We make battery toys for retail chains and want a small robot bus for the gift shelf.
It is a palm-sized, four-wheeled toy bus that drives itself after a line, a ball or a hand.

1. Volume: 100,000 a year.
2. Size: at most 110 mm long, 70 mm wide and 65 mm high, over everything that stands out. Mass: at most 140 g.
3. Play: it obeys our existing 2.4 GHz hand remote from 10 m, follows a foam ball, follows or backs away from a hand 100 mm ahead, reacts to a hand over the roof, and follows a dark line 5 mm wide.
4. Two lively eyes show in the front window. When it is off, the window looks plain dark. It makes sounds.
5. It runs at 0.4 m/s or more on a hard floor and turns round on the spot.
6. It plays for an hour on one built-in 3.7 V rechargeable cell and recharges within 90 minutes from a USB-C lead. A child must not reach the cell without a tool.
7. A child leans on it: 100 N for a moment on the roof, front or rear, or on anything fitted there. The play-mode button takes 50 N.
8. Pushing the bus along by hand does no harm, and a blocked wheel must not burn out a motor.
9. Only the play-mode button may show. Charging socket and power switch stay out of sight while the bus stands on its wheels.
10. Use is indoors and dry. It must pass EN 71 and EN IEC 62115.
11. Price: the lower middle of the shelf. Cost matters in every piece and every minute of assembly.
12. We have a toolroom, moulding presses, spray and pad-printing booths, presswork and hand assembly lines. Regular suppliers cover electronics, wire goods, turned and cast metal, packaging, small motors, cells and fasteners.

**Design reasoning**

## What a hand and a floor ask of it

Two cases size the bus. The first is the hand: 100 N on the roof. Over one axle, that is 50 N a wheel.

The second is the turn on the spot. With wheels 40 mm apart lengthwise and tyre centres 53.8 mm apart across, the tyres must scrub sideways. At the 140 g limit and a friction of 0.8, each side must push with 0.8 × 1.37 N × 20 / 53.8 = 0.41 N. On a 33 mm tyre that is 6.7 mN m a side.

## Turning without steering

Swivelling front wheels cannot turn the bus on the spot, and they take room. A 33 × 9 mm tyre turned 30° is 24 mm wide. Two of them leave 21 mm of the allowed 70 mm between them.

I therefore fix the wheels and run the two sides at different speeds. Driving only one wheel a side would save gears, but that wheel carries a quarter of the weight and grips with 0.27 N, less than the 0.41 N that a turn about the middle needs; it would spin. So both wheels of a side are geared together.

## Two motors in a narrow bus

From the back of a gear case to the outside of its wheel is 22.4 mm. Two 15 mm motors end to end, each with a 1 mm rear bearing, would make the bus 2 × 22.4 + 32 = 77 mm wide. Instead each motor reaches past the middle, and the two lie side by side, 17.6 mm apart along the bus. Both drives are the same unit, one turned half round, so one set of moulds serves both.

The cell lies flat below the motors, the speaker behind it and the line sensor ahead of the front axle. The main board lies on top of the two gear cases.

## From 12,000 rpm to walking pace

A worm would give the reduction in one step, but it tends to lock when a child pushes the bus. Spur gears can be driven backward. With module 0.4, the train is 36/8 × 36/9 × 26/12 = 39 to 1; an idler on each side of the last pinion leads to the two wheels.

- Speed: the motor's fuse leaves 95% of 12,000 rpm, so the wheels turn at 293 rpm and the bus runs at 0.51 m/s.
- Torque: 0.28 mN m × 39 × 0.66 = 7.2 mN m rated a side, against 6.7 needed. The peak is 31 mN m.
- Stall: a blocked motor draws 3.7 / (5.3 + 0.8) = 0.6 A. Its self-resetting fuse holds 0.2 A and trips by 0.4 A.

Acetal gears run against nylon ones, with silicone grease. The intermediate gears turn on 1.5 mm steel pins held at both ends. Each axle gear has its own journals, in the case and in the lid. With 50 N on a wheel, the outer bearing takes about 95 N, or 95 / (5.8 × 4.2) = 3.9 MPa.

There is no slip clutch. About 0.1 N m on one wheel, with its neighbour held, puts 0.1 / 0.0052 = 19 N on a tooth and would probably strip it. Leaving the clutch out saves pieces, but this stays open: each axle needs one, or stronger teeth, before release.

## A body that leaves the mould lengthwise

A one-piece body drawn downward would need slides for both windows and for every inner post that points along the bus. I split it across, 56 mm behind the nose, and draw each half lengthwise. Windows, lamp holes and board posts then lie in the direction of draw. In return, the sides and roof must narrow toward both ends. A slide from below forms arches, sills and screw holes.

The shells are ABS, 1.9 mm thick and 2.2 mm at the ridge, where the hand presses. A lip and two snap tongues join them; six screws from below hold them to the chassis. Knees under the chassis decks lead the roof load into its tub. From there it hangs on the drives' four screws.

## Eyes, ears and a plain dark window

Each eye is 7 × 7 dots. A black mask with a cell for each dot keeps them apart, and a milky film spreads the light. The windscreen is smoked polycarbonate, which is meant to hide all this when the display is dark.

Infrared pairs look out through the lamps and through a funnel in the roof. Black tubes keep each emitter's light out of its receiver. Two receivers 10 mm apart watch the floor through 3.8 mm wells. A 5 mm line fits between the wells, with 0.6 mm to spare on each side.

## A button that takes 50 N

The switch behind the key clicks at 3.5 N and should not bear 50. The key presses it through a spring of 2.6 N/mm. At the full 1.8 mm of travel the switch bears 2.6 × (0.3 + 1.8 − 0.25) = 4.8 N. Two legs then land on the tail board beside its screws and take the rest. The pressed key lies 0.2 mm below its frame, so a knock on the tail meets the frame.

Socket and power slider face the floor under the tail. The bus must therefore lie on its side to charge.

The slider's tip stands 2 mm below the tail's edge and would show from floor level. A lip under the tail, with a wall on each side of the slider, therefore reaches 2.4 mm below that edge. Ahead of the slider the tub hides it. This leaves a finger less room: a bay about 18 mm wide and 9 mm long.

## Moulds, and what is bought

At 100,000 a year, moulds pay for every shaped plastic piece: ABS for structure, polycarbonate for windows, acetal and nylon for gears, TPE for tyres. They ask for draft, even walls and hidden gates. Lamp bezels and roof funnel are sprayed silver. Cell pad and diffuser are die-cut, and the key spring is coiled.

Bought parts are two N20 motors, a 300 mAh pouch cell with protection board and thermistor, a 20 mm speaker, two switches, steel pins and 34 screws. Six boards are etched and populated; apart from the switches, their components aren't in the model yet.

## Leads that let the body lie beside the chassis

Display, nose, roof and tail leads are 90 to 100 mm long, so that the body can lie beside the chassis while they are plugged in. They then fold between fences on the gear lids, which keep them off the tyres. No lead crosses a moving joint. The three sensor leads share one pin-out, so swapping them does no harm. Motor and speaker plugs are alike and go by wire colour, which is a risk on the line; the three need differently keyed plugs.

## Building it, and opening it again

1. Fit line board, speaker and cell to the chassis.
2. Screw in the two closed drives, then the main board.
3. Fit out both shells, snap them together, and clamp funnel, hood and roof board across the seam.
4. Plug in the leads, the cell last; lower the body and drive six screws.
5. Screw on the wheels.

A wheel comes off with one screw. The cell comes out only after the main board and drives, which makes replacing it slow.

## Check against the brief

- Volume: every shaped plastic piece suits moulding; press and assembly hours for 100,000 a year have yet to be worked out.
- Size: met, 97.5 × 63.6 × 57.4 mm from lamp bezels to key, over wheels and funnel, within 110 × 70 × 65 mm.
- Mass: about 110 g by estimate; to be weighed.
- Remote at 10 m, ball, hand and line: to be tested; the design still lacks the controller's program.
- Eyes, dark window, sound: provided; how well the window hides the display is to be tested.
- Speed: met by calculation at 3.7 V, 0.51 m/s against 0.4; to be tested on a nearly empty cell. Turning on the spot: not yet shown, with little to spare at 140 g: 7.2 against 6.7 mN m, on assumed friction and efficiency. Both must be measured; if the torque then falls short, the gears need more reduction.
- One hour's play: to be tested. The cell allows 300 mA on average, and constant turning would use more: 2 × 170 mA at rated torque for the motors alone. If average play does too, the cell must grow.
- Charging: 300 mAh at 0.28 A takes 64 minutes plus the taper; to be tested.
- Cell behind screws: met, as six of them hold the body over it.
- 100 N on roof and funnel, and on front and rear with their windows and lamps: to be tested. I expect little margin, and a lasting load should stay under 50 N. A hand ahead of the front axle or behind the rear one also tips the bus, onto its nose or the lip under its tail. Stresses there and at the screws have to be calculated first.
- 50 N on the button: the switch is protected; legs and board are to be tested.
- Pushing by hand: the train runs backward; to be tested. Blocked wheel: each motor is fused, but cut-back takes seconds; to be tested.
- Hidden socket: met, as it faces the floor above the tail's edge. Hidden switch: met from floor level too, as lip and walls end 0.4 mm below the slider's tip. How easily a finger still moves the slider is to be tested.
- EN 71 and EN IEC 62115: to be tested. The bus has no seals and must stay dry.
- Price: not costed.

design.py (build123d, millimetres) builds the pieces and their assembly, and ends with product, the parts list, where each made piece names the folder of its shop programs. Its other words: bodies: what moves as one, the first standing still; joins: how the copies of a body hold; joints: a tree, each at 0 in the pose drawn; holds_by: the pair that keeps a setting, or hand, or load; flexible: thin and springy; stops: copies that meet at the end of a range; couples: gears, screws, belts and cables; rolls: how it runs on the floor; springs: their two ends; cables: drawn only; order: each copy with the way it comes from, and how far; show: about six seconds of the product at work; along: threaded on before the wire is fixed; yearly: how many are made in a year; spec: the ratings, loads, sizes and flows of such a product; drives: what moves each axis. Part 1 of 3:

FILE: design.py
"""Mini Bus: a skid-steered toy robot that follows a line, a ball or a hand. The nose points to -y, the left side to +x."""

from functools import cache
from itertools import accumulate, pairwise
from math import acos, asin, copysign, cos, degrees, hypot, pi, radians, sin, sqrt, tan

from build123d import *


SIDES = (1, -1)
DRAFT = 1  # degrees

# Body shell
NOSE, SEAM, TAIL = -47.2, 9, 47.8
END_BOW = 105  # radius of nose and tail in plan
END_R = {NOSE: 4.2, TAIL: 4}  # edge round each end
CABIN_HALF, ROOF = 27.8, 55.8  # at the seam, where the body is largest
NARROW, DROP = {NOSE: 1.1, TAIL: 1.5}, {NOSE: 1.5, TAIL: 1.1}  # what side and roof lose toward each end
DRAW = 0.011  # their least slope, at the seam
CROWN_R, EAVE_R = 140, 6.5
FLARE, FLARE_TOP, FLARE_RUN = 2.9, 41.7, 10.5  # the swelling over the wheels
FLARE_FRONT, FLARE_R = -46, 19
SILL, APRON, ARCH_R = 12.3, 9.4, 17.5
WALL, LAP, LAP_PLAY, SEAM_GAP = 1.9, 1.3, 0.08, 0.2  # each half of the lap is 0.9 thick
SLIP = 0.14  # play, a side, between two mouldings that slide together
SNAP_X, SNAP_Z, SNAP_H, SNAP_T = 26.2, 44.7, 5, 1.05  # outer face, middle, height and thickness of the two tongues that latch the shells together
SNAP_TIP, SNAP_CATCH, SNAP_EYE, SNAP_BARB = 2.5, 3.8, (2.9, 2.4), 0.35  # where a tongue ends and is caught, its eye, and how deep the barb enters it
ROOF_EXTRA = 0.3  # what the wall gains toward the ridge, to bear a hand
MID_WALL = 1.2  # posts and blocks end inside the wall
SCREEN_HALF, SCREEN_LOW, SCREEN_EAVE, SCREEN_TOP, SCREEN_R = 22.5, 22, 46.2, 49.2, (2, 4)
WINDOW_HALF, WINDOW_LOW, WINDOW_EAVE, WINDOW_TOP, WINDOW_R = 22.5, 28.3, 48, 49.5, (5, 5)
PANE_SUNK, PANE_EDGE_R = 0.4, 0.3
FLANGE, FLANGE_T = 0.8, 1  # of the panes
LAMP_X, LAMP_Z = 10.7, 15.5
BEZEL_L, BEZEL_H, BEZEL_PROUD, BEZEL_SUNK = 16, 9, 0.3, 0.7
BEZEL_GATE_W, BEZEL_GATE_LAP = 1.4, 0.8  # a bezel's gate, on the back of its waist
EYE_D, EYE_PITCH = 7.1, 6.7  # the figure of eight
HOOD_D, BORE_D, BORE_PITCH = 7.4, 5.5, 6.4
LED_WELL = 4.1  # takes the 3.8 flange of a T-1 lamp
KEY_L, KEY_H, KEY_Z, KEY_PROUD = 10.4, 5.4, 20.5, 2.2
KEY_FRAME, KEY_FRAME_PROUD = 1.6, 0.6
KEY_BACK, KEY_FACE_T, KEY_BORE, KEY_LEG_X, KEY_LEG = 44.6, 1.3, 3.6, 5.3, (1.4, 2.8)
KEY_TRAVEL = KEY_PROUD - KEY_FRAME_PROUD + 0.2  # the key sinks below its frame, which then takes a knock
SPRING_WIRE, SPRING_D, SPRING_COILS, SPRING_PRELOAD = 0.4, 3.3, 4, 0.3  # 2.6 N/mm: the switch clicks at 1.3 of travel and never bears over 5 N
TAIL_LAMP_X, TAIL_LAMP_D, TAIL_RING_D, TAIL_RING_PROUD, TAIL_LIP_R = 16.2, 3.2, 5.4, 0.4, 0.3
FUNNEL_BASE, FUNNEL_TOP, FUNNEL_PROUD = (25, 17.6, 4.5), (19.8, 13, 3), 1.6  # across, along, corner
FUNNEL_MOUTH, FUNNEL_THROAT, FUNNEL_FLOOR = (18.6, 11.8, 2.4), (14.4, 7.8, 2.4), 52.5
FUNNEL_RIM_R = 0.3
FUNNEL_WALL, ROOF_HOLE = 1.1, (23, 13.4, 5.5)
FUNNEL_DRAW = 0.5  # its posts end short of the roof board, so that the screws clamp the roof between funnel and hood, and the gate's vestige has room

# Wheels
WHEELBASE, TYRE_D, TYRE_W, TYRE_X = 40, 33, 9, 22.4  # TYRE_X: the inner face
AXLE_Z = TYRE_D / 2
RIM_D, RING_D, DISH_D = 27.5, 26.2, 23.4
RIM_TOP, PETAL_TOP, WEB_TOP = 9.4, 8.2, 7.2  # from the inner face, the last two at the hub
DISH = 1  # what web and petals rise toward the rim
HUB_RINGS = (9.8, 7.4, 6.2, 4.2)  # diameters of the two rings round the screw
PETALS, PETAL_RIB = 5, 1.3
PETAL_PATH = ((4.4, 26), (9.3, 24), (12, 12))  # radius and half angle of a petal's root, knee and tip
WEB_T, BARREL_BORE, BEAD_D, BEAD_W = 1.3, 24.8, 29, 2
STRETCH = 0.3  # of a tyre's bore on its rim, a side
WEB_R = 0.7  # where the web's back meets barrel and hub
HUB_D, HUB_END, STUB_END, SCREW_SEAT = 7.8, 0.9, 5.1, 6.3

# Screw seats
PILOT, BOSS_D, CLEAR = 1.6, 4.2, 2.2  # for 2 mm tapping screws
SMALL_PILOT, SMALL_BOSS_D, SMALL_CLEAR = 1.35, 3.6, 1.9  # for 1.7 mm
PILOT_DEEP, SMALL_DEEP = 5.4, 4.5
SINK_D = 4.1
NOSE_SCREW, PILLAR_SCREW, TAIL_SCREW = (22.6, -40.1), (24.5, 0), (25, 40.4)
NOSE_POCKET = (25.7, -39.7)

# Chassis
DECK, WING_LOW = 10.6, 9.9  # the black edge under the tail's sill, and under the pillars
SKIRT_LOW, SKIRT_T, SKIRT_IN, SKIRT_WALL_X = 8.2, 1.1, 1.2, 0.6  # the lip under the tail, and its wall between power slider and socket
FLOOR_LOW, FLOOR, TUB_HALF, TUB_FRONT, TUB_REAR, TUB_WALL = 6, 7.5, 21.7, -36.5, 36, 1.5
NOSE_DECK = (9.5, 11.3)
KNEE_X, KNEE_T, KNEE_END = 19.3, 1.8, 43
LINE_Y, LINE_PITCH, LINE_LOW, LINE_SCREW_X = -31, 5, 5, 9.6  # the line sensor's wells
CELL_L, CELL_W, CELL_T, CELL_Y, PAD_T = 31.5, 17, 6.5, -5.2, 0.5
CELL_GUARD, GUARD_W, GUARD_T = 4.5, 15.5, 3.6  # the protection board under its tape
CELL_PAD = (24, 13, 2)
SPEAKER_Y, SPEAKER_SEAT = 22.2, 8.5
GATE_ROOM = 0.6  # left free over a gate's vestige, which stands up to 0.5 proud
TAIL_GATE_W, TAIL_GATE_LAP = 4, 0.8  # the rear shell's gate, on the inner part of its sill
USB_X, USB_Z, SLIDER_X, SLIDER_Z = 9, 14.7, -9, 14.4  # both face the floor

# Drive unit, in its own frame: x along the bus, y up from the axles, z outward
CASE_X = 9.4  # its back, from the bus's middle
MODULE, BACKLASH = 0.4, 0.1
PINION, FIRST, SECOND, IDLER, FINAL = 8, (36, 9), (36, 12), 31, 26  # teeth
SHIFT, FINAL_SHIFT, LONG_TIP = 0.45, 0.3, 0.2  # in modules
RATIO = FIRST[0] / PINION * SECOND[0] / FIRST[1] * FINAL / SECOND[1]
FIRST_AT = (0, MODULE * (FIRST[1] + SECOND[0]) / 2)
MOTOR_AT = (MODULE * (PINION + FIRST[0]) / 2, FIRST_AT[1])
IDLER_U = MODULE * (SECOND[1] + IDLER) / 2
PINS_AT = [FIRST_AT, (0, 0), (IDLER_U, 0), (-IDLER_U, 0)]
AXLES_AT = [(s * WHEELBASE / 2, 0) for s in SIDES]
CASE_WALL, CASE_DEEP, CASE_HALF, CASE_SHOULDER, HUMP_HALF, CASE_TOP = 1.2, 9.3, 27.7, 13, 15.6, 18.1
WELL_HALF, CASE_STEP = 15.3, 1.9  # only the middle is that deep: the ends step back and leave room for the speaker
STEP_ANGLE, CASE_R = 75, CASE_WALL / 2  # the step's slope, and the radius of inside corners; outside it is one wall more
CASE_LOW = FLOOR - AXLE_Z
FACE, FINAL_FACE, END_PLAY = 1.5, 2.8, 0.15
LAYER_GAP = 0.8  # between wheels that overlap: more than the end play and tilt of both
TIER = [CASE_WALL + LAYER_GAP / 2 + k * (FACE + LAYER_GAP) for k in range(3)]  # where the three layers of gears begin
DIMPLE_R, DIMPLE_D, DIMPLE_DEEP = 4.2, 1.8, 0.4  # sinks a gear's gate mark below its face
PIN_D, PIN_L, PIN_FOOT, GEAR_BORE, PIN_BOSS_D, THRUST_D = 1.5, 12, -0.6, 1.6, 3.6, 4
PIN_FLOOR = 0.8  # under a pin's seat
JOURNAL_FOOT = CASE_STEP + CASE_WALL + 0.3
JOURNAL_IN, JOURNAL_OUT, JOURNAL_PLAY, HEX_AF = 3.6, 5.8, 0.2, 4.8
BEARING_END, GUSSET = 13.5, 2.6
BRACE_RUN, BRACE_ANGLES = 9, (60, 105)  # two long gussets pass each lid screw, and lead a wheel's load to the case's wall
LID_SCREW, LID_PEG, PEG_D = (21.5, 9.7), (14.7, -6.3), 1.5
EAR_U, EAR_END, EAR_W, EAR_T = 30.6, 33.2, 6.1, 3.2
POST_U, POST_W, POST_TOP = 19, 5.6, 19
FENCE_HALF, FENCE_TOP = 24, 29.5  # on the lid, beside the main board: it keeps the leads off the tyres
MOTOR_D, MOTOR_FLATS, MOTOR_L, MOTOR_BOSS, MOTOR_SHAFT, MOTOR_HOLES = 12, 10, 15, 4, 1, 9  # the N20 can
COLLAR_H, COLLAR_T, COLLAR_PLAY = 2.8, 1.1, 0.05  # round the can
PINION_FOOT, PINION_L, PINION_PASS = 1.4, 2.4, 4.8  # the hole lets the pinion through, 4.2 over its tips
GREASE = "silicone grease with PTFE, NLGI 2, safe on ABS, 0.2 g a drive, on all teeth, pins, thrust faces and journals"

# Speaker, key switch and power switch, as sold
SPEAKER_D = 20  # outside diameter
SPEAKER_H = 4  # depth over all
SPEAKER_RIM = 1.6  # width of the gasket on the rim
SPEAKER_RIM_H = 0.5  # gasket thickness
SPEAKER_TRAY = 2  # basket depth, rim to floor
SPEAKER_FLOOR = 14.6  # diameter of the basket's floor
SPEAKER_CUP = 10  # magnet cup diameter
SPEAKER_VENT = 1.6  # vents in the floor
TACT_SWITCH_W = 6  # body, both ways
TACT_SWITCH_H = 5  # height of the button's top over the board
TACT_SWITCH_HB = 3.5  # height of the body over the board
TACT_SWITCH_BUTTON = 3.5  # button diameter
TACT_SWITCH_RIM = 5  # height of the button's round part; below H if a square head for a cap stands on it
TACT_SWITCH_SQ = 0.0  # side of the square head, 0 if none
TACT_SWITCH_PX = 8  # terminals apart along x, middle of hole or pad
TACT_SWITCH_PY = 4.5  # terminals apart along y
TACT_SWITCH_LEG = 0.7  # terminal width
TACT_SWITCH_PIN = 0  # terminal length below the board's top, 0 for surface mount
TACT_SWITCH_SPAN = 9  # width over the terminals
SLIDE_SWITCH_L = 8.5  # body length along the travel
SLIDE_SWITCH_W = 3.7  # body width
SLIDE_SWITCH_H = 3.5  # body height, along the lever
SLIDE_SWITCH_TURN = 90  # 0: lever up from the board, 90: lever level with the board
SLIDE_SWITCH_MID = 1.85  # height of the body's middle above the board
SLIDE_SWITCH_LEVER = 4  # how far the lever stands out
SLIDE_SWITCH_LEVER_X = 2  # lever size along the travel
SLIDE_SWITCH_LEVER_Y = 1.5  # lever size across
SLIDE_SWITCH_TRAVEL = 2  # travel from one position to the next
SLIDE_SWITCH_WAYS = 2  # positions
SLIDE_SWITCH_PINS = [[-2.5, 0], [0, 0], [2.5, 0]]  # pins' places on the board, x and y
SLIDE_SWITCH_PEGS = []  # x of the frame's solder legs, if it has them
SLIDE_SWITCH_PIN = 0.6  # pin width

# Boards
BOARD_T = 1
MAIN_W, MAIN_L, MAIN_Z = 38, 58, AXLE_Z + POST_TOP
MAIN_SCREWS = [(s * (CASE_X + POST_W), -s * POST_U) for s in SIDES]
DISPLAY_Y, DISPLAY_LOW, DISPLAY_TOP = -39.6, 22.6, 51.1
DISPLAY_SCREWS = [(19.5, 49), (-19.5, 49), (0, 19.8)]
DOTS, DOT_PITCH, DOT_Z, DOT_D = 7, 2.6, 34.5, 1.7
DOT_XS = [k * DOT_PITCH for k in range(-DOTS, DOTS + 1) if k]
DOT_ZS = [DOT_Z + (k - DOTS // 2) * DOT_PITCH for k in range(DOTS)]
MASK_T, MASK_H, MASK_PEG_X = 3.3, 19.6, 20.8
FILM, FILM_T = (39.6, 18.8, 1), 0.2
NOSE_BOARD_Y, NOSE_BOARD_W, NOSE_BOARD_Z, NOSE_POST_Z = -36.5, 37, (11.6, 25.6), 15
ROOF_BOARD_Z, ROOF_BOARD_W, ROOF_BOARD_Y, ROOF_SCREW_X = 44.6, 24.4, (-1, 14.5), 9.5
ROOF_HOOD_W = 25  # its plate bears the roof board all round both screws
LINE_BOARD_Z = 11.4
TAIL_BOARD_Y, TAIL_BOARD_W, TAIL_BOARD_Z, TAIL_POST = 38.8, 39, (12.4, 28.4), (8.6, 21.5)  # the screws stand right beside the key's legs
TACT_TRAVEL = 0.25
SOCKET = {"right motor": (-14.8, -26), "line": (-7.2, -26), "roof": (1.9, -26), "nose": (11, -26), "display": (-13.5, -17),  # on the main board
          "cell": (-9.8, 25.6), "tail": (0, 26), "speaker": (8.2, 26), "left motor": (14.8, 26)}
DISPLAY_SOCKET, NOSE_SOCKET, ROOF_SOCKET, LINE_SOCKET, TAIL_SOCKET = (-12.8, 47.6), (10, 22.3), (0, -6.7), (0, -6), (0, 25)  # each on its own board

BELOW, ABOVE = (Align.CENTER, Align.CENTER, Align.MAX), (Align.CENTER, Align.CENTER, Align.MIN)


def across(y):
    """The plane across the bus at y, with x and z as its axes; it faces the nose."""
    return Plane.XZ.offset(-y)


def level(z):
    return Plane.XY.offset(z)


def both(x, y):
    return [(s * x, y) for s in SIDES]


def polar(r, angle):
    return r * cos(radians(angle)), r * sin(radians(angle))


def strip(x0, x1, y0, y1):
    """A rectangle by its bounds."""
    with BuildSketch() as outline:
        with Locations(((x0 + x1) / 2, (y0 + y1) / 2)):
            Rectangle(abs(x1 - x0), abs(y1 - y0))
    return outline.sketch


def turned(*profile):
    """A solid of revolution about z, from radii and heights."""
    with BuildPart() as part:
        with BuildSketch(Plane.XZ):
            with BuildLine():
                Polyline(*profile, close=True)
            make_face()
        revolve(axis=Axis.Z)
    return part.part


def pilot(d, deep):
    """A screw's pilot hole with its lead-in and draft, from z = 0 down."""
    draft = deep / 2 * tan(radians(0.6))
    return turned((0, 0), (d / 2 + 0.25, 0), (d / 2 + draft, -0.25), (d / 2 - draft, -deep), (0, -deep))


# ---------------------------------------------------------------- The body's skin

def falling(total, y):
    """What a size that is largest at the seam has lost at y."""
    end = NOSE if y < SEAM else TAIL
    run, length = abs(y - SEAM), abs(end - SEAM)
    return DRAW * run + (total[end] - DRAW * length) * (run / length) ** 2


def half_width(y, z):
    """The side wall: the cabin, and the flare that blends into it along its top and round the front arch."""
    ahead, above = FLARE_FRONT + FLARE_R - y, z - FLARE_TOP + FLARE_R
    t = min(max((FLARE_R - hypot(max(ahead, 0), max(above, 0))) / FLARE_RUN, 0), 1)
    return CABIN_HALF - falling(NARROW, y) + FLARE * t * t * (3 - 2 * t)


def body_section(y, inset):
    """The body's outline at y, so far inside the skin: side, eave and crown as one curve."""
    hub = ROOF - falling(DROP, y) - CROWN_R
    eave_x = half_width(y, ROOF) - EAVE_R
    lean = degrees(asin(eave_x / (CROWN_R - EAVE_R)))
    eave_z = hub + (CROWN_R - EAVE_R) * cos(radians(lean))
    heights = [-inset / 10, 7, 13, 19, 23, 26, 29, 31, 33, 35, 37, 39, 40.5, 42, 43.5]
    side = [(half_width(y, z) - inset, z) for z in heights]
    eave = [(eave_x + x, eave_z + z) for x, z in (polar(EAVE_R - inset, (90 - lean) * k / 5) for k in range(6))]
    extra = ROOF_EXTRA if inset > MID_WALL else 0
    crown = [(x, hub + z) for x, z in (polar(CROWN_R - inset - extra * (1 - f * f), 90 - lean * f) for f in (0.88, 0.65, 0.35, 0))]
    half = side + eave + crown
    points = half + [(-x, z) for x, z in reversed(half[:-1])]
    runs = [*(b - a for a, b in pairwise(heights)), 3.5, *[1.7] * 5, 2.6, 5, 6.4, 7.4]  # the same in every section, so that they loft smoothly
    with BuildSketch() as section:
        with BuildLine():
            add(Edge.make_spline([Vector(p) for p in points], parameters=[0, *accumulate(runs + runs[::-1])]))
            Line(points[-1], points[0])
        make_face()
    return across(y) * section.sketch


def bow(end, inset=0.0):
    """All that lies behind the nose's or the tail's face, so far inside it."""
    with BuildPart() as drum:
        with Locations((0, end - END_BOW * (1 if end > 0 else -1), FLOOR_LOW - inset)):
            Cylinder(END_BOW - inset, 2 * ROOF, align=ABOVE)
    return drum.part


def face_at(end, x, inset=0.0):
    """Where the nose's or the tail's face lies at x, so far inside it."""
    return end - (END_BOW - sqrt((END_BOW - inset) ** 2 - x**2)) * (1 if end > 0 else -1)


def crown(top):
    """All that lies under the roof's arch, with its ridge at that height."""
    with BuildPart() as drum:
        with Locations((0, SEAM, top - CROWN_R)):
            Cylinder(CROWN_R, 60, rotation=(90, 0, 0))
    return drum.part


@cache
def skin(end, inset=0.0):
    """The front or the rear of the body as a solid, so far inside its outer face."""
    way = 1 if end > 0 else -1
    start, count = SEAM + way * SEAM_GAP / 2, 17 if end == NOSE else 2
    with BuildPart() as body:
        loft([body_section(start + (end + way - start) * k / count, inset) for k in range(count + 1)])
        add(bow(end, inset), mode=Mode.INTERSECT)
        face = body.faces().sort_by(lambda f: way * f.center().Y)[-1]
        fillet(face.edges().filter_by(lambda e: e.bounding_box().max.Z > SILL), END_R[end] - 1.4 * inset)
    return body.part


def arches():
    """The two wheel arches, seen from the side."""
    with BuildSketch() as side:
        for axle in both(WHEELBASE / 2, AXLE_Z):
            with BuildLine():
                x, z = polar(ARCH_R, DRAFT)
                spread = x + AXLE_Z * tan(radians(DRAFT))
                ThreePointArc((axle[0] - x, AXLE_Z + z), (axle[0], AXLE_Z + ARCH_R), (axle[0] + x, AXLE_Z + z))
                Polyline((axle[0] + x, AXLE_Z + z), (axle[0] + spread, z), (axle[0] - spread, z), (axle[0] - x, AXLE_Z + z))
            make_face()
    return side.sketch


def underside():
    """Seen from the side, what lies under the shells: apron, sill and arches."""
    with BuildSketch() as side:
        add(strip(NOSE - 20, -WHEELBASE / 2, -10, APRON))
        add(strip(-WHEELBASE / 2, TAIL + 20, -10, SILL))
        add(arches())
    return side.sketch


def pane_outline(end, grow=0.0):
    """The windscreen's or the rear window's opening: an arched top and round corners."""
    half, low, eave, top, radii = ((SCREEN_HALF, SCREEN_LOW, SCREEN_EAVE, SCREEN_TOP, SCREEN_R) if end == NOSE
                                   else (WINDOW_HALF, WINDOW_LOW, WINDOW_EAVE, WINDOW_TOP, WINDOW_R))
    half, low, eave, top = half + grow, low - grow, eave + grow, top + grow
    with BuildSketch() as outline:
        with BuildLine():
            Polyline((-half, eave), (-half, low), (half, low), (half, eave))
            ThreePointArc((half, eave), (0, top), (-half, eave))
        make_face()
        fillet(outline.vertices().group_by(Axis.Y)[-1], radii[1] + grow)
        fillet(outline.vertices().group_by(Axis.Y)[0], radii[0] + grow)
    return outline.sketch


def on_end(end, outline, outer, inner):
    """The layer between two depths under the nose's or tail's face, within an outline."""
    with BuildPart() as layer:
        extrude(across(end) * outline, 8, both=True)
        add(bow(end, outer), mode=Mode.INTERSECT)
        add(bow(end, inner), mode=Mode.SUBTRACT)
    return layer.part


def stadium(x, length, height):
    with BuildSketch() as outline:
        with Locations((x, LAMP_Z)):
            SlotOverall(length, height)
    return outline.sketch


def figure_eight(x):
    with BuildSketch() as outline:
        with Locations((x - EYE_PITCH / 2, LAMP_Z), (x + EYE_PITCH / 2, LAMP_Z)):
            Circle(EYE_D / 2)
        fillet(outline.vertices().filter_by(lambda v: abs(v.X - x) < 0.1), 0.8)
    return outline.sketch


def gate_pocket(s, grow=0.0):
    """Seen from ahead, the pocket behind a bezel's gate; the right bezel is the left one turned half round"""
    with BuildSketch() as outline:
        with Locations((s * LAMP_X, LAMP_Z - s * (BEZEL_H - BEZEL_GATE_LAP - 0.2) / 2)):
            RectangleRounded(BEZEL_GATE_W + 0.8 + 2 * grow, BEZEL_GATE_LAP + 0.4 + 2 * grow, 0.3)
    return outline.sketch


def roof_notch(way):
    """One shell's half of the opening for the funnel"""
    width, length, corner = ROOF_HOLE
    with BuildPart() as notch:
        with BuildSketch(level(FUNNEL_FLOOR)) as outline:
            with Locations((0, SEAM)):
                Trapezoid(width + 0.3, length, 90 - DRAFT, rotation=0 if way > 0 else 180)
            fillet(outline.vertices().filter_by(lambda v: way * (v.Y - SEAM) > 0), corner)
        extrude(amount=6)
    return notch.part


def corner_blocks(end, at, low):
    """The two blocks in a shell's lower corners that take the chassis screws"""
    way = 1 if end > 0 else -1
    with BuildPart() as blocks:
        with BuildSketch(across(way * (WHEELBASE / 2 + ARCH_R - 1))):
            for s in SIDES:
                add(strip(s * (at[0] - BOSS_D / 2), s * 33, low, SILL + PILOT_DEEP + 0.3))
        extrude(amount=-way * 10, taper=-DRAFT)
        extrude(Plane.YZ * arches(), 40, both=True, mode=Mode.SUBTRACT)
        split(bisect_by=level(low))
    return blocks.part


def tongue_roots():
    with BuildSketch() as roots:
        with Locations(*both(SNAP_X - SNAP_T / 2, SNAP_Z)):
            Rectangle(SNAP_T, SNAP_H)
    return across(SEAM - LAP / 2) * roots.sketch


def snap_eye():
    return strip(SNAP_CATCH - 0.05, SNAP_CATCH + SNAP_EYE[0], SNAP_Z - SNAP_EYE[1] / 2, SNAP_Z + SNAP_EYE[1] / 2)


def barb_relief(s):
    """The groove ahead of a barb, which runs out into the flare below"""
    with BuildPart() as groove:
        extrude(level(SNAP_Z + SNAP_H / 2 + 0.3) * strip(s * (SNAP_X - 1.5), s * (SNAP_X + 0.05), SNAP_TIP - 0.2, SNAP_CATCH), -12, taper=-DRAFT / 2)
    return groove.part


def round_opening(part, end):
    """Blends the edge of the windscreen's or the rear window's opening into the skin."""
    edge = across(end) * pane_outline(end)
    low, top = edge.bounding_box().min.Z, edge.bounding_box().max.Z

    def on_rim(e):
        p = e.position_at(0.5)
        return abs(p.Y - face_at(end, p.X)) < 0.9 and low - 0.01 < p.Z < top + 0.01 and edge.wire().distance_to((p.X, end, p.Z)) < 0.01 and abs(e.tangent_at(0.5).Y) < 0.9

    fillet(part.edges().filter_by(on_rim), PANE_EDGE_R)


# ---------------------------------------------------------------- Body pieces

def make_front_shell():
    with BuildPart() as fittings:
        with BuildSketch(across(DISPLAY_Y)):  # posts for the display board; the upper two hang on the roof
            with Locations(*DISPLAY_SCREWS):
                Circle(SMALL_BOSS_D / 2)
            for x, z in DISPLAY_SCREWS[:2]:
                add(strip(x - SMALL_BOSS_D / 2, x + SMALL_BOSS_D / 2, z, ROOF))
        extrude(amount=8, taper=-DRAFT / 2)
        with BuildSketch(across(NOSE_BOARD_Y)):  # post for the nose board, which shuts the hoods in
            with Locations((0, NOSE_POST_Z)):
                Circle(SMALL_BOSS_D / 2)
        extrude(amount=11, taper=-DRAFT)
        for s in SIDES:  # a collar locates each hood
            with BuildSketch(mode=Mode.PRIVATE) as collar:
                add(stadium(s * LAMP_X, BORE_PITCH + HOOD_D + 2.2, HOOD_D + 2.2))
                add(stadium(s * LAMP_X, BORE_PITCH + HOOD_D + 0.2, HOOD_D + 0.2), mode=Mode.SUBTRACT)
                add(strip(s * 5.5, s * 25, SILL + 0.3, ROOF), mode=Mode.INTERSECT)
            add(on_end(NOSE, collar.sketch, 0, WALL + 1.4))
        add(corner_blocks(NOSE, NOSE_SCREW, NOSE_DECK[1]))
        with BuildSketch(level(SILL + PILOT_DEEP - 0.2)):  # a boss behind each pillar
            with Locations(*both(*PILLAR_SCREW)):
                Circle(BOSS_D / 2)
            for s in SIDES:
                add(strip(s * PILLAR_SCREW[0], s * 31, -0.7, 0.7))
        extrude(amount=0.2 - PILOT_DEEP, taper=DRAFT)
        add(skin(NOSE, MID_WALL), mode=Mode.INTERSECT)
    with BuildPart() as shell:
        add(skin(NOSE))
        add(skin(NOSE, WALL), mode=Mode.SUBTRACT)
        extrude(Plane.YZ * underside(), 40, both=True, mode=Mode.SUBTRACT)
        extrude(across(NOSE) * pane_outline(NOSE), 8, both=True, mode=Mode.SUBTRACT)
        round_opening(shell, NOSE)
        add(fittings.part)
        extrude(body_section(SEAM, (WALL - LAP_PLAY) / 2), LAP + SEAM_GAP, dir=(0, -1, 0), mode=Mode.SUBTRACT)  # rebate for the rear shell's lip
        add(roof_notch(-1), mode=Mode.SUBTRACT)
        for s in SIDES:  # a pocket for each of the rear shell's tongues, and in it a barb with a ramp
            pocket = strip(s * (SNAP_X - 2), s * (SNAP_X + 0.04), SNAP_Z - SNAP_H / 2 - 0.2, SNAP_Z + SNAP_H / 2 + 0.2)
            extrude(across(SEAM - LAP) * pocket, SEAM - LAP - SNAP_CATCH + 0.5, dir=(0, -1, 0), taper=0.6, mode=Mode.SUBTRACT)
            with BuildSketch(level(SNAP_Z)):
                with BuildLine():
                    root, crest = s * (SNAP_X + 0.2), s * (SNAP_X - 0.05 - SNAP_BARB)
                    Polyline((root, SNAP_CATCH - 0.2), (crest, SNAP_CATCH - 0.2), (crest, SNAP_CATCH + 0.5), (root, SNAP_CATCH + SNAP_EYE[0]), close=True)
                make_face()
            extrude(amount=SNAP_EYE[1] / 2 - 0.2, both=True)
            add(barb_relief(s), mode=Mode.SUBTRACT)
        for s in SIDES:
            add(on_end(NOSE, stadium(s * LAMP_X, BEZEL_L + 0.2, BEZEL_H + 0.2), -1, BEZEL_SUNK), mode=Mode.SUBTRACT)
            add(on_end(NOSE, figure_eight(s * LAMP_X), -1, WALL + 0.5), mode=Mode.SUBTRACT)
            add(on_end(NOSE, gate_pocket(s), -1, BEZEL_SUNK + GATE_ROOM), mode=Mode.SUBTRACT)
        with Locations(*[Location((x, DISPLAY_Y, z), (-90, 0, 0)) for x, z in DISPLAY_SCREWS[:2]]):
            add(pilot(SMALL_PILOT, SMALL_DEEP), mode=Mode.SUBTRACT)
        with Locations(Location((0, DISPLAY_Y, DISPLAY_SCREWS[2][1]), (-90, 0, 0)), Location((0, NOSE_BOARD_Y, NOSE_POST_Z), (-90, 0, 0))):
            add(pilot(SMALL_PILOT, SMALL_DEEP + 1), mode=Mode.SUBTRACT)
        with Locations(*[Location((*at, NOSE_DECK[1]), (180, 0, 0)) for at in both(*NOSE_SCREW)], *[Location((*at, SILL), (180, 0, 0)) for at in both(*PILLAR_SCREW)]):
            add(pilot(PILOT, PILOT_DEEP), mode=Mode.SUBTRACT)
        with Locations(*[Location((*at, NOSE_DECK[1]), (180, 0, 0)) for at in both(*NOSE_POCKET)]):  # the blocks are cored, so that the corners don't sink
            add(turned((0, 0), (1.1, 0), (0.95, -PILOT_DEEP), (0, -PILOT_DEEP)), mode=Mode.SUBTRACT)
    return shell.part


def key_outline(grow=0.0):
    with BuildSketch() as outline:
        with Locations((0, KEY_Z)):
            RectangleRounded(KEY_L + 2 * grow, KEY_H + 2 * grow, 0.7 + max(grow, -0.3))
    return outline.sketch


def make_rear_shell():
    with BuildPart() as fittings:
        with BuildSketch(across(TAIL_BOARD_Y)):
            with Locations(*both(*TAIL_POST)):
                Circle(SMALL_BOSS_D / 2)
        extrude(amount=-8, taper=-DRAFT)
        add(corner_blocks(TAIL, TAIL_SCREW, SILL))
        extrude(tongue_roots(), SEAM - TAIL, taper=-0.6)  # each tongue runs on as a low pad, which fades into the wall
        add(skin(TAIL, MID_WALL), mode=Mode.INTERSECT)
    with BuildPart() as lip:
        extrude(body_section(SEAM + SEAM_GAP / 2, (WALL + LAP_PLAY) / 2), LAP + SEAM_GAP / 2, dir=(0, -1, 0))
        extrude(body_section(SEAM + SEAM_GAP / 2, WALL - 0.01), LAP + 1, dir=(0, -1, 0), mode=Mode.SUBTRACT)
    with BuildPart() as tongues:  # each has an eye that snaps over a barb of the front shell
        extrude(tongue_roots(), SEAM - LAP / 2 - SNAP_TIP, taper=0.6)
        chamfer(tongues.edges().group_by(Axis.Y)[0].filter_by(lambda e: abs(e.center().X) > SNAP_X - 0.2), 0.3)
        extrude(Plane.YZ * snap_eye(), CABIN_HALF, both=True, mode=Mode.SUBTRACT)
        extrude(tongue_roots(), -LAP, taper=-0.6)
    with BuildPart() as frame:  # round the key
        extrude(across(TAIL + KEY_FRAME_PROUD) * key_outline(KEY_FRAME), KEY_FRAME_PROUD + 1)
        fillet(frame.faces().sort_by(Axis.Y)[-1].edges(), KEY_FRAME_PROUD)
    with BuildPart() as ring:  # round a tail lamp
        Cylinder(TAIL_RING_D / 2, 1.4, align=BELOW)
        fillet(ring.edges().sort_by(Axis.Z)[-1], 0.7)
    with BuildPart() as shell:
        add(skin(TAIL))
        add(skin(TAIL, WALL), mode=Mode.SUBTRACT)
        add(lip.part)
        add(tongues.part)
        extrude(Plane.YZ * underside(), 40, both=True, mode=Mode.SUBTRACT)
        add(fittings.part)
        add(roof_notch(1), mode=Mode.SUBTRACT)
        extrude(across(TAIL) * pane_outline(TAIL), 8, both=True, mode=Mode.SUBTRACT)
        round_opening(shell, TAIL)
        add(frame.part)
        extrude(across(TAIL) * key_outline(0.2), 3, both=True, mode=Mode.SUBTRACT)
        for s in SIDES:
            with Locations(Location((s * TAIL_LAMP_X, face_at(TAIL, TAIL_LAMP_X) + TAIL_RING_PROUD, KEY_Z), (-90, s * degrees(asin(TAIL_LAMP_X / END_BOW)), 0))):
                add(ring.part)
        with BuildSketch(across(TAIL)):
            with Locations(*both(TAIL_LAMP_X, KEY_Z)):
                Circle(TAIL_LAMP_D / 2)
        extrude(amount=4, mode=Mode.SUBTRACT)
        mouths = shell.edges(Select.LAST).filter_by(lambda e: e.bounding_box().min.Y > face_at(TAIL, TAIL_LAMP_X))
        fillet(mouths, TAIL_LIP_R)
        with Locations(*[Location((x, TAIL_BOARD_Y, z), (90, 0, 0)) for x, z in both(*TAIL_POST)]):
            add(pilot(SMALL_PILOT, SMALL_DEEP + 1), mode=Mode.SUBTRACT)
        with Locations(*[Location((*at, SILL), (180, 0, 0)) for at in both(*TAIL_SCREW)]):
            add(pilot(PILOT, PILOT_DEEP - 0.4), mode=Mode.SUBTRACT)
    return shell.part


def pane(end):
    """A smoked pane, put in from behind: it fills the opening, and its flange lies on the wall."""
    with BuildSketch() as flange:
        add(pane_outline(end, FLANGE))
        if end == NOSE:
            with Locations(*DISPLAY_SCREWS):
                Circle(SMALL_BOSS_D / 2 + 0.2, mode=Mode.SUBTRACT)
            for x, z in DISPLAY_SCREWS[:2]:
                add(strip(x - SMALL_BOSS_D / 2 - 0.2, x + SMALL_BOSS_D / 2 + 0.2, z, ROOF), mode=Mode.SUBTRACT)
    with BuildPart() as glass:
        add(on_end(end, pane_outline(end, -SLIP), PANE_SUNK, WALL))
        add(on_end(end, flange.sketch, WALL, WALL + FLANGE_T))
        add(on_end(end, pane_outline(end, -1.4), WALL + 0.1, 5), mode=Mode.SUBTRACT)
    return glass.part


def make_windscreen():
    return pane(NOSE)


def make_rear_window():
    return pane(TAIL)


def make_lamp_bezel():
    with BuildPart() as bezel:
        add(on_end(NOSE, stadium(LAMP_X, BEZEL_L, BEZEL_H), -BEZEL_PROUD, BEZEL_SUNK))
        add(on_end(NOSE, figure_eight(LAMP_X), -1, WALL), mode=Mode.SUBTRACT)
        fillet(bezel.faces().sort_by(Axis.Y)[0].edges(), 0.25)
    return bezel.part


HOOD_PARTING = -43.6


def make_lamp_hood():
    """Two black tubes that keep the emitter's light from the receiver beside it."""
    outline = across(HOOD_PARTING) * stadium(LAMP_X, BORE_PITCH + HOOD_D, HOOD_D)
    bore = turned((0, -1), (LED_WELL / 2, -1), (LED_WELL / 2, 2.5), (BORE_D / 2 - 0.1, 3.2), (BORE_D / 2, 10), (0, 10))
    with BuildPart() as hood:
        extrude(outline, 3)
        extrude(outline, HOOD_PARTING - NOSE_BOARD_Y, taper=0.6)
        add(bow(NOSE, WALL), mode=Mode.INTERSECT)
        with Locations(*[Location((LAMP_X + s * BORE_PITCH / 2, NOSE_BOARD_Y, LAMP_Z), (90, 0, 0)) for s in SIDES]):
            add(bore, mode=Mode.SUBTRACT)
    return hood.part


def make_light_mask():
    """A black grid with a cell for each dot; its ends press the windscreen home"""
    with BuildPart() as mask:
        with BuildSketch(across(DISPLAY_Y)):
            with Locations((0, DOT_Z)):
                RectangleRounded(2 * SCREEN_HALF, MASK_H, 1)
        extrude(amount=MASK_T)
        for s in SIDES:
            add(on_end(NOSE, strip(s * (SCREEN_HALF - 1.7), s * 30, 0, ROOF), 0, WALL + FLANGE_T), mode=Mode.SUBTRACT)
        with Locations(*[Location((x, DISPLAY_Y, z), (90, 0, 0)) for x in DOT_XS for z in DOT_ZS]):
            Cone(DOT_D / 2 - MASK_T * tan(radians(DRAFT)), DOT_D / 2, MASK_T, align=ABOVE, mode=Mode.SUBTRACT)
        with BuildSketch(across(DISPLAY_Y)):
            with Locations(*both(MASK_PEG_X, DOT_Z)):
                Circle(PEG_D / 2 - 0.1)
        extrude(amount=-BOARD_T)
        chamfer(mask.edges().group_by(Axis.Y)[-1], 0.25)
    return mask.part


def make_diffuser():
    """A milky self-adhesive film on the mask, so that the dots are seen from the side too"""
    with BuildPart() as film:
        with BuildSketch():
            RectangleRounded(*FILM)
        extrude(amount=FILM_T)
    return film.part


def on_roof(z, size):
    """A rounded rectangle about the funnel's axis."""
    with BuildSketch(level(z)) as outline:
        with Locations((0, SEAM)):
            RectangleRounded(*size)
    return outline.sketch


def funnel_cone(grow, low):
    """The funnel's hollow, or so far outside it."""
    with BuildPart() as cone:
        loft([on_roof(z, [a + grow * k for a, k in zip(size, (2, 2, 1))]) for z, size in ((low, FUNNEL_THROAT), (ROOF + FUNNEL_PROUD + 0.1, FUNNEL_MOUTH))])
    return cone.part


def make_roof_funnel():
    with BuildPart() as cup:  # what hangs through the roof
        add(funnel_cone(0.9, FUNNEL_FLOOR - FUNNEL_WALL))
        with BuildSketch(level(ROOF_BOARD_Z + FUNNEL_DRAW)):
            with Locations(*both(ROOF_SCREW_X, SEAM)):
                Circle(SMALL_BOSS_D / 2 - 0.05)
        extrude(amount=ROOF - ROOF_BOARD_Z, taper=-0.6)
        add(crown(ROOF), mode=Mode.INTERSECT)
    with BuildPart() as funnel:
        loft([on_roof(ROOF - 0.8, FUNNEL_BASE), on_roof(ROOF + FUNNEL_PROUD + 0.1, FUNNEL_TOP)])
        add(crown(ROOF + FUNNEL_PROUD), mode=Mode.INTERSECT)
        add(crown(ROOF), mode=Mode.SUBTRACT)
        add(cup.part)
        add(funnel_cone(0, FUNNEL_FLOOR), mode=Mode.SUBTRACT)
        fillet(funnel.edges().filter_by(lambda e: e.bounding_box().min.Z > ROOF + FUNNEL_PROUD / 2), FUNNEL_RIM_R)
        with BuildSketch(level(FUNNEL_FLOOR)):
            with Locations((0, SEAM)):
                SlotOverall(BORE_PITCH + HOOD_D - 0.8, HOOD_D - 0.8)
        extrude(amount=-FUNNEL_WALL, mode=Mode.SUBTRACT)
        with Locations(*[Location((*at, ROOF_BOARD_Z + FUNNEL_DRAW), (180, 0, 0)) for at in both(ROOF_SCREW_X, SEAM)]):
            add(pilot(SMALL_PILOT, SMALL_DEEP + 1), mode=Mode.SUBTRACT)
    return funnel.part


def make_roof_hood():
    """The hand sensor's two tubes, on a plate whose blades bear on the roof from below, one under each shell."""
    tube, reach, blade = FUNNEL_FLOOR - FUNNEL_WALL - ROOF_BOARD_Z - 0.25, ROOF_HOLE[1] / 2 + 1.5, 10
    bore = turned((0, -1), (LED_WELL / 2, -1), (LED_WELL / 2, 2.2), (BORE_D / 2 - 0.15, 2.8), (BORE_D / 2 - 0.1, tube), (0, tube))
    with BuildPart() as hood:
        with BuildSketch():
            RectangleRounded(ROOF_HOOD_W, 2 * reach + 1.4, 2)
            with Locations(*both(ROOF_SCREW_X, 0)):
                Circle(SMALL_BOSS_D / 2 + SLIP, mode=Mode.SUBTRACT)
        extrude(amount=1.6)
        with BuildSketch():
            SlotOverall(BORE_PITCH + HOOD_D, HOOD_D)
        extrude(amount=tube, taper=0.6)
        with BuildSketch():
            with Locations((0, reach), (0, -reach)):
                Rectangle(blade, 1.3)
        extrude(amount=ROOF - WALL - ROOF_EXTRA - DRAW * reach - (blade / 2) ** 2 / (3 * CROWN_R) - ROOF_BOARD_Z, taper=0.6)
        with Locations(*both(BORE_PITCH / 2, 0)):
            add(bore, mode=Mode.SUBTRACT)
    return hood.part


PLUNGER_TOP, SPRING_SEAT = TAIL_BOARD_Y + TACT_SWITCH_H, TAIL + KEY_PROUD - KEY_FACE_T


def make_mode_key():
    """It presses its switch through a spring, and is stopped by two legs of its own."""
    deep = SPRING_SEAT - KEY_BACK
    with BuildPart() as key:
        extrude(across(KEY_BACK) * key_outline(), KEY_BACK - TAIL - KEY_PROUD, taper=0.6)
        fillet(key.faces().sort_by(Axis.Y)[-1].edges(), 0.5)
        extrude(across(KEY_BACK) * key_outline(1), KEY_BACK - face_at(TAIL, KEY_L / 2 + 1, WALL))  # flange
        with BuildSketch(across(KEY_BACK)):  # the legs land on the tail board beside its screws
            with Locations(*both(KEY_LEG_X, KEY_Z)):
                RectangleRounded(*KEY_LEG, 0.3)
        extrude(amount=KEY_BACK - KEY_TRAVEL - TAIL_BOARD_Y, taper=0.6)
        with Locations(Location((0, KEY_BACK, KEY_Z), (-90, 0, 0))):  # the spring's seat, with a mouth that clears the plunger
            add(turned((0, 0), (KEY_BORE / 2 + 0.5, 0), (KEY_BORE / 2, 1.1), (KEY_BORE / 2 - 0.05, deep), (0, deep)), mode=Mode.SUBTRACT)
        with BuildSketch(across(KEY_BACK)):  # cored out on both sides of it
            with Locations(*both(KEY_L / 2 - 1.65, KEY_Z)):
                RectangleRounded(1.2, KEY_H - 2.3, 0.4)
        extrude(amount=-deep, taper=0.6, mode=Mode.SUBTRACT)
    return key.part


def make_key_spring():
    """As fitted, from the switch's plunger to its seat in the key"""
    with BuildPart() as spring:
        with BuildSketch():
            Circle(SPRING_D / 2)
            Circle(SPRING_D / 2 - SPRING_WIRE, mode=Mode.SUBTRACT)
        extrude(amount=SPRING_SEAT - PLUNGER_TOP)
    return spring.part


def deck_outline(end, inset):
    """The body's plan at the sill, from a wheel arch to that end."""
    way = 1 if end > 0 else -1
    arch, corner = way * (WHEELBASE / 2 + ARCH_R + 0.1), way * (abs(end) - 3.5)
    near, far = half_width(arch, SILL) - inset, half_width(corner, SILL) - inset
    tip = end - way * inset
    back = tip - way * (END_BOW - inset - sqrt((END_BOW - inset) ** 2 - far**2))
    with BuildSketch() as deck:
        with BuildLine():
            Polyline((-far, back), (-near, arch), (near, arch), (far, back))
            ThreePointArc((far, back), (0, tip), (-far, back))
        make_face()
        fillet(deck.vertices().filter_by(lambda v: abs(v.Y - back) < 0.01), END_R[end] - inset)
    return deck.sketch


def tub(inset, low):
    with BuildPart() as part:
        with BuildSketch(level(SILL)):
            with Locations((0, (TUB_FRONT + TUB_REAR) / 2)):
                RectangleRounded(2 * (TUB_HALF - inset), TUB_REAR - TUB_FRONT - 2 * inset, 3 - inset)
        extrude(amount=low - SILL, taper=DRAFT)
    return part.part


def knee(root, heel, toe, deck):
    """A brace between the tub's wall and the underside of a deck."""
    with BuildSketch() as side:
        with BuildLine():
            Polyline((root, deck + 0.5), (root, FLOOR - 0.4), (heel, FLOOR - 0.4), (toe, deck - 0.3), (toe, deck + 0.5), close=True)
        make_face()
    return side.sketch

BODY_SCREWS = [(*at, z) for screw, z in ((NOSE_SCREW, NOSE_DECK[0]), (PILLAR_SCREW, DECK), (TAIL_SCREW, DECK)) for at in both(*screw)]
EAR_SCREWS = [(s * (CASE_X + EAR_W), e * EAR_U) for s in SIDES for e in SIDES]
LINE_WELLS = [(k * LINE_PITCH, LINE_Y) for k in (-1, 0, 1)]
USB_Y = TAIL_BOARD_Y + 1.6


def make_chassis():
    with BuildPart() as edge:  # what shows under the sill: the tail and a wing under each pillar
        extrude(level(DECK) * deck_outline(TAIL, 0.1), SILL - DECK)
        with BuildSketch(level(WING_LOW)):
            with BuildLine():
                tip, narrow = half_width(0, SILL) - 0.1, WHEELBASE / 2 - ARCH_R
                Polyline((-tip, -narrow), (0, -2 * narrow), (tip, -narrow), (tip, narrow), (0, 2 * narrow), (-tip, narrow), close=True)
            make_face()
        extrude(amount=SILL - WING_LOW)
        fillet(edge.edges().filter_by(lambda e: e.center().Z < DECK + 0.1 and (abs(e.center().X) > TUB_HALF + 4 or e.center().Y > TAIL - 3)), 1)
    with BuildPart() as skirt:  # a lip under the tail and a wall on each side of the power slider hide its tip
        outer, lean = END_BOW - SKIRT_IN, (DECK - SKIRT_LOW) * tan(radians(DRAFT))
        with Locations((0, TAIL - END_BOW, 0)):
            add(turned((outer - SKIRT_T, DECK + 0.2), (outer - SKIRT_T + lean, SKIRT_LOW), (outer - lean, SKIRT_LOW), (outer, DECK + 0.2)))
        extrude(strip(-KNEE_X - 0.7, KNEE_X + 0.7, TUB_REAR, TAIL), SILL, taper=-DRAFT, mode=Mode.INTERSECT)
        for x in (-KNEE_X, SKIRT_WALL_X):
            wall = strip(x - SKIRT_T / 2, x + SKIRT_T / 2, TUB_REAR - 0.8, face_at(TAIL, x, SKIRT_IN + SKIRT_T / 2))
            extrude(level(DECK + 0.2) * wall, SKIRT_LOW - DECK - 0.2, taper=DRAFT)
    with BuildPart() as chassis:
        add(edge.part)
        extrude(level(DECK) * strip(-TUB_HALF + 0.2, TUB_HALF - 0.2, TUB_REAR - 4, TAIL_SCREW[1]), SILL - DECK)
        add(tub(0, FLOOR_LOW))
        fillet(chassis.faces().sort_by(Axis.Z)[0].edges(), 1.2)
        extrude(level(NOSE_DECK[0]) * deck_outline(NOSE, WALL + 0.25), NOSE_DECK[1] - NOSE_DECK[0])
        extrude(level(NOSE_DECK[0]) * strip(-TUB_HALF + 0.2, TUB_HALF - 0.2, NOSE_SCREW[1], TUB_FRONT + 4), NOSE_DECK[1] - NOSE_DECK[0])
        for (x, y), (low, top) in ((NOSE_SCREW, NOSE_DECK), (TAIL_SCREW, (DECK, SILL))):  # more edge round the countersinks
            extrude(level(low) * strip(-x - 2.6, x + 2.6, y - copysign(3.5, y), y), top - low)
        for s in SIDES:  # knees carry the decks and the wings, and so the body, when a hand leans on it
            for way, wall, deck in ((-1, TUB_FRONT, NOSE_DECK[0]), (1, TUB_REAR, DECK)):
                extrude(Plane.YZ.offset(s * KNEE_X) * knee(wall - 3 * way, wall + way, way * KNEE_END, deck), KNEE_T / 2, both=True)
            extrude(Plane.XZ * knee(s * (TUB_HALF - 1), s * (TUB_HALF + 0.5), s * (PILLAR_SCREW[0] - 0.5), WING_LOW), 2.95, both=True)
        add(skirt.part)
        add(tub(TUB_WALL, FLOOR), mode=Mode.SUBTRACT)
        extrude(level(NOSE_DECK[1]) * strip(-30, 30, NOSE, TUB_FRONT + 4), 3, mode=Mode.SUBTRACT)  # room for the lamp hoods
        for s in SIDES:  # the tub's sides run on above the decks, between the boards and the shells' blocks
            extrude(level(SILL) * strip(s * (TUB_HALF - TUB_WALL + 0.05), s * (TUB_HALF - 0.25), EAR_U - 2, KNEE_END - 1), 2.5, taper=DRAFT)
            with BuildSketch(level(FLOOR)):
                add(strip(s * (NOSE_BOARD_W / 2 + 0.4), s * (TUB_HALF - TUB_WALL / 2), TUB_FRONT + 1.4, 0.5 - EAR_U))
            extrude(amount=SILL + 1 - FLOOR, taper=0.6)
            extrude(level(NOSE_DECK[1]) * strip(s * (NOSE_BOARD_W / 2 + 0.4), s * (NOSE_SCREW[0] - BOSS_D / 2 - 0.3), 1 - KNEE_END, TUB_FRONT + 2), SILL + 1 - NOSE_DECK[1], taper=DRAFT)
        for s in SIDES:  # two lips locate the rear shell, and two ribs back the tail board against key and plug
            add(on_end(TAIL, strip(s * 9.5, s * 19, SILL, SILL + 1.5), WALL + SLIP, WALL + 1.3))
            with BuildSketch(Plane.YZ.offset(s * 15)):
                back = TAIL_BOARD_Y - BOARD_T - SLIP
                with BuildLine():
                    Polyline((back, SILL), (back, SILL + 1.1), (back - 0.5, SILL + 1.8), (back - 1.3, SILL + 1.8), (back - 1.4, SILL), close=True)
                make_face()
            extrude(amount=s * 4)
        with BuildSketch(level(SILL)):  # a pocket under the rear shell's gate
            with Locations((0, TAIL - WALL + TAIL_GATE_LAP / 2)):
                RectangleRounded(TAIL_GATE_W + 2 * GATE_ROOM, TAIL_GATE_LAP + GATE_ROOM, 0.3)
        extrude(amount=-GATE_ROOM, mode=Mode.SUBTRACT)
        split(bisect_by=across(NOSE + WALL + GATE_ROOM), keep=Keep.BOTTOM)  # a flat on the nose deck keeps its own gate off the front shell
        with BuildSketch(level(SILL)):  # bosses for the drives
            with Locations(*EAR_SCREWS):
                Circle(BOSS_D / 2)
        extrude(amount=FLOOR - SILL, taper=-DRAFT)
        with BuildSketch(level(FLOOR)):  # each is tied to the side wall
            for x, y in EAR_SCREWS:
                add(strip(x, copysign(TUB_HALF - TUB_WALL / 2, x), y - 0.55, y + 0.55))
        extrude(amount=NOSE_DECK[1] - FLOOR - 0.1, taper=0.6)
        with Locations(*[(*at, SILL) for at in EAR_SCREWS]):
            add(pilot(PILOT, PILOT_DEEP), mode=Mode.SUBTRACT)
        with BuildSketch(level(FLOOR)):  # ribs round the cell, which locate the drives too
            front = CELL_Y - CELL_L / 2 - 0.5
            add(strip(-7, 7, front - 1.1, front))
            for s in SIDES:
                for y, half, back in ((-WELL_HALF - 2, CELL_W / 2, CASE_X + CASE_STEP), (CELL_Y + (CELL_L - CELL_GUARD) / 2, GUARD_W / 2, CASE_X)):
                    add(strip(s * (half + 0.3), s * (back - SLIP), y - 0.55, y + 0.55))
        extrude(amount=2.5)
        with Locations((0, SPEAKER_Y, 0)):  # the speaker's seat and grille
            r = SPEAKER_D / 2
            add(turned((r - 1.5, FLOOR), (r + 1.1, FLOOR), (r + 1.1, SPEAKER_SEAT + 1.6), (r + 0.3, SPEAKER_SEAT + 1.6), (r + 0.1, SPEAKER_SEAT + 1.3), (r + 0.1, SPEAKER_SEAT), (r - 1.5, SPEAKER_SEAT)))
        with BuildSketch(level(FLOOR)):
            with Locations((0, SPEAKER_Y)):
                Circle(1.2)
                for radius, count in ((3.5, 6), (6.9, 12)):
                    with PolarLocations(radius, count):
                        Circle(1.2)
        extrude(amount=FLOOR_LOW - FLOOR, mode=Mode.SUBTRACT)
        with BuildSketch(level(FLOOR)) as pod:  # the line sensor's hood and its two bosses
            with Locations((0, LINE_Y)):
                SlotOverall(2 * LINE_PITCH + LED_WELL + 2.6, LED_WELL + 2.6)
        extrude(pod.sketch, LINE_LOW - FLOOR, taper=DRAFT)
        with BuildSketch(level(FLOOR)):
            add(pod.sketch_local)
            with Locations(*both(LINE_SCREW_X, LINE_Y)):
                Circle(SMALL_BOSS_D / 2)
            add(strip(-LINE_SCREW_X, LINE_SCREW_X, LINE_Y - 1, LINE_Y + 1))
        extrude(amount=LINE_BOARD_Z - FLOOR, taper=0.6)
        with BuildSketch(level(LINE_LOW)):
            with Locations(*LINE_WELLS):
                Circle(LED_WELL / 2 - 0.15)
        extrude(amount=LINE_BOARD_Z - LINE_LOW, taper=-1.3, mode=Mode.SUBTRACT)
        with BuildSketch(level(LINE_BOARD_Z)):  # room for the lamps' lands
            with Locations(*LINE_WELLS):
                RectangleRounded(2.2, LED_WELL + 0.5, 0.3)
        extrude(amount=-0.5, mode=Mode.SUBTRACT)
        with Locations(*[(*at, LINE_BOARD_Z) for at in both(LINE_SCREW_X, LINE_Y)]):
            add(pilot(SMALL_PILOT, SMALL_DEEP), mode=Mode.SUBTRACT)
        with BuildSketch(level(DECK)):
            with Locations((USB_X, USB_Y)):
                RectangleRounded(9.6, 3.9, 0.4)  # round the 8.94 x 3.26 shell of a USB Type-C receptacle
            with Locations((SLIDER_X, TAIL_BOARD_Y + SLIDE_SWITCH_MID)):
                RectangleRounded(3 + SLIDE_SWITCH_TRAVEL, 2.5, 0.5)
        extrude(amount=SILL - DECK, mode=Mode.SUBTRACT)
        with BuildSketch(level(DECK)):
            with Locations((USB_X, USB_Y)):
                RectangleRounded(13, 7.2, 1.5)  # for the 12.35 x 6.5 grip of a USB Type-C plug
        extrude(amount=0.6, mode=Mode.SUBTRACT)
        with Locations(*BODY_SCREWS):
            add(turned((0, -4), (SINK_D / 2 + 0.05, -4), (SINK_D / 2, 0), (CLEAR / 2, (SINK_D - CLEAR) / 2), (CLEAR / 2, 2), (0, 2)), mode=Mode.SUBTRACT)
    return chassis.part


# ---------------------------------------------------------------- Wheels

def hexagon(across_flats):
    with BuildSketch() as outline:
        RegularPolygon(across_flats / 2, 6, major_radius=False)
    return outline.sketch


def make_wheel():
    bead, seat = (TYRE_W - BEAD_W) / 2, RIM_D / 2
    outer, groove, inner, well = (d / 2 for d in HUB_RINGS)
    with BuildPart() as petal:
        with BuildSketch(level(WEB_TOP - 0.3)):
            with BuildLine():
                Polyline(*[polar(r, angle) for r, angle in PETAL_PATH])
                offset(amount=PETAL_RIB / 2, kind=Kind.ARC)
            make_face()
        extrude(amount=4)
        slope = 2 * DISH / (DISH_D - HUB_RINGS[0])
        add(turned((0, 0), (seat, 0), (seat, PETAL_TOP + slope * (seat - outer)), (0, PETAL_TOP - slope * outer)), mode=Mode.INTERSECT)
        fillet(petal.faces().sort_by(Axis.Z)[-1].edges(), 0.45)
        add(turned((0, 0), (seat, 0), (seat, WEB_TOP - 0.5 + slope * (seat - outer)), (0, WEB_TOP - 0.5 - slope * outer)), mode=Mode.SUBTRACT)
        mirror(about=Plane.XZ)
    with BuildPart() as wheel:
        with BuildSketch(Plane.XZ) as section:
            with BuildLine():
                Polyline((CLEAR / 2, HUB_END), (HUB_D / 2, HUB_END), (HUB_D / 2 + 0.1, WEB_TOP - WEB_T), (BARREL_BORE / 2 - 0.1, WEB_TOP - WEB_T + DISH), (BARREL_BORE / 2, 0),
                         (seat - 0.3, 0), (seat - 0.03, 0.3), (seat, bead - 0.5), (BEAD_D / 2 - 0.03, bead), (BEAD_D / 2, TYRE_W / 2), (BEAD_D / 2 - 0.03, bead + BEAD_W),
                         (seat, bead + BEAD_W + 0.5), (seat - 0.03, TYRE_W - 0.3),
                         (RING_D / 2, TYRE_W - 0.1), (RING_D / 2, RIM_TOP), (DISH_D / 2, RIM_TOP), (DISH_D / 2 - 0.1, WEB_TOP + DISH), (outer, WEB_TOP), (outer, PETAL_TOP + 0.1),
                         (groove, PETAL_TOP + 0.1), (groove, WEB_TOP + 0.4), (inner, WEB_TOP + 0.4), (inner, PETAL_TOP + 0.2), (well, PETAL_TOP + 0.2), (well, SCREW_SEAT), (CLEAR / 2, SCREW_SEAT), close=True)
            make_face()
            fillet([section.vertices().sort_by_distance((d / 2, WEB_TOP - WEB_T))[0] for d in (HUB_D, BARREL_BORE)], WEB_R)
            fillet(section.vertices().filter_by(lambda v: v.Y > RIM_TOP - 0.01), 0.4)
            fillet(section.vertices().filter_by(lambda v: v.X < outer + 0.01 and v.Y > PETAL_TOP), 0.3)
        revolve(axis=Axis.Z)
        with BuildPart(mode=Mode.PRIVATE) as ribs:
            with PolarLocations(0, PETALS):
                add(petal.part)
            Cylinder(groove + 0.5, 30, mode=Mode.SUBTRACT)
            Cylinder(DISH_D / 2 + 0.5, 30, mode=Mode.INTERSECT)
        add(ribs.part)
        extrude(level(STUB_END) * hexagon(HEX_AF + 0.1), HUB_END - STUB_END, taper=-DRAFT / 2, mode=Mode.SUBTRACT)
        add(turned((0, HUB_END), (HEX_AF * 0.66, HUB_END), (HEX_AF / 2, HUB_END + 0.5), (0, HUB_END + 0.5)), mode=Mode.SUBTRACT)  # lead-in
    return wheel.part


def make_tyre():
    bead, seat, groove = (TYRE_W - BEAD_W) / 2, RIM_D / 2 - STRETCH, BEAD_D / 2 - STRETCH
    with BuildPart() as tyre:
        with BuildSketch(Plane.XZ) as section:
            with BuildLine():
                Polyline((seat, 0), (TYRE_D / 2, 0), (TYRE_D / 2, TYRE_W - 0.2), (seat, TYRE_W - 0.2), (seat, bead + BEAD_W + 0.6), (groove, bead + BEAD_W + 0.05),
                         (groove, bead - 0.05), (seat, bead - 0.6), close=True)
            make_face()
            inside, outside = section.vertices().group_by(Axis.X)[-1].sort_by(Axis.Y)
            fillet(inside, 0.8)
            fillet(section.vertices().sort_by_distance(outside)[0], 1.7)
        revolve(axis=Axis.Z)
    return tyre.part


# ---------------------------------------------------------------- Drive unit

def spur(teeth, shift):
    """A 20 degree involute outline with a tooth on +x. The two smallest pinions have short tips, to keep their land;
    their wheels have long ones, so that they stay in mesh when play and tolerance part them."""
    pitch = MODULE * teeth / 2
    base, tip = pitch * cos(radians(20)), pitch + MODULE * (1 + shift + {SHIFT: -LONG_TIP, -SHIFT: LONG_TIP}.get(shift, 0))
    root = tip - 2.25 * MODULE
    thick = MODULE * (pi / 2 + 2 * shift * tan(radians(20))) - BACKLASH / 2

    def flank(r, centre, side):
        angle = acos(min(base / r, 1))
        return polar(r, centre + side * degrees(thick / (2 * pitch) + tan(radians(20)) - radians(20) - tan(angle) + angle))

    start = max(base, root)
    with BuildSketch() as outline:
        with BuildLine():
            for k in range(teeth):
                centre = 360 * k / teeth
                for side in SIDES:
                    ThreePointArc(*[flank(r, centre, side) for r in (start, (start + tip) / 2, tip)])
                    if start > root:
                        Line(flank(root, centre, side), flank(start, centre, side))
                Line(flank(tip, centre, -1), flank(tip, centre, 1))
                Line(flank(root, centre, 1), flank(root, centre + 360 / teeth, -1))
        make_face()
    return outline.sketch


def gear_bore(d, length):
    """A bore with a lead-in at the end that meets its pin first."""
    return turned((0, 0), (d / 2 + 0.2, 0), (d / 2, 0.3), (d / 2, length), (0, length))


def gate_dimple():
    """The recess in a gear's flat back in which it is gated."""
    return turned((0, 0), (DIMPLE_D / 2, 0), (DIMPLE_D / 2 - 0.2, DIMPLE_DEEP), (0, DIMPLE_DEEP)).moved(Pos(-DIMPLE_R, 0))


def pin_seat(deep):
    """A hexagonal hole with a lead-in, from z = 0 up. If it comes out tight, the pin crushes its flats and doesn't split the boss."""
    with BuildPart() as seat:
        extrude(hexagon(PIN_D + 0.05), deep)
        Cone(PIN_D / 2 + 0.2, PIN_D / 2 - 0.1, 0.45, align=ABOVE)
    return seat.part


def make_pinion():
    with BuildPart() as pinion:
        extrude(spur(PINION, SHIFT), PINION_L)
        add(gear_bore(MOTOR_SHAFT - 0.03, PINION_L), mode=Mode.SUBTRACT)
    return pinion.part


def compound(teeth, shift, length):
    with BuildPart() as gear:
        extrude(spur(teeth[0], -SHIFT), FACE)
        extrude(level(FACE) * spur(teeth[1], shift), length - FACE)
        add(gear_bore(GEAR_BORE, length), mode=Mode.SUBTRACT)
        add(gate_dimple(), mode=Mode.SUBTRACT)
    return gear.part


def make_first_gear():
    return compound(FIRST, SHIFT, TIER[2] - 0.1 - TIER[0])


def make_second_gear():
    return compound(SECOND, FINAL_SHIFT, CASE_DEEP - END_PLAY - TIER[1])
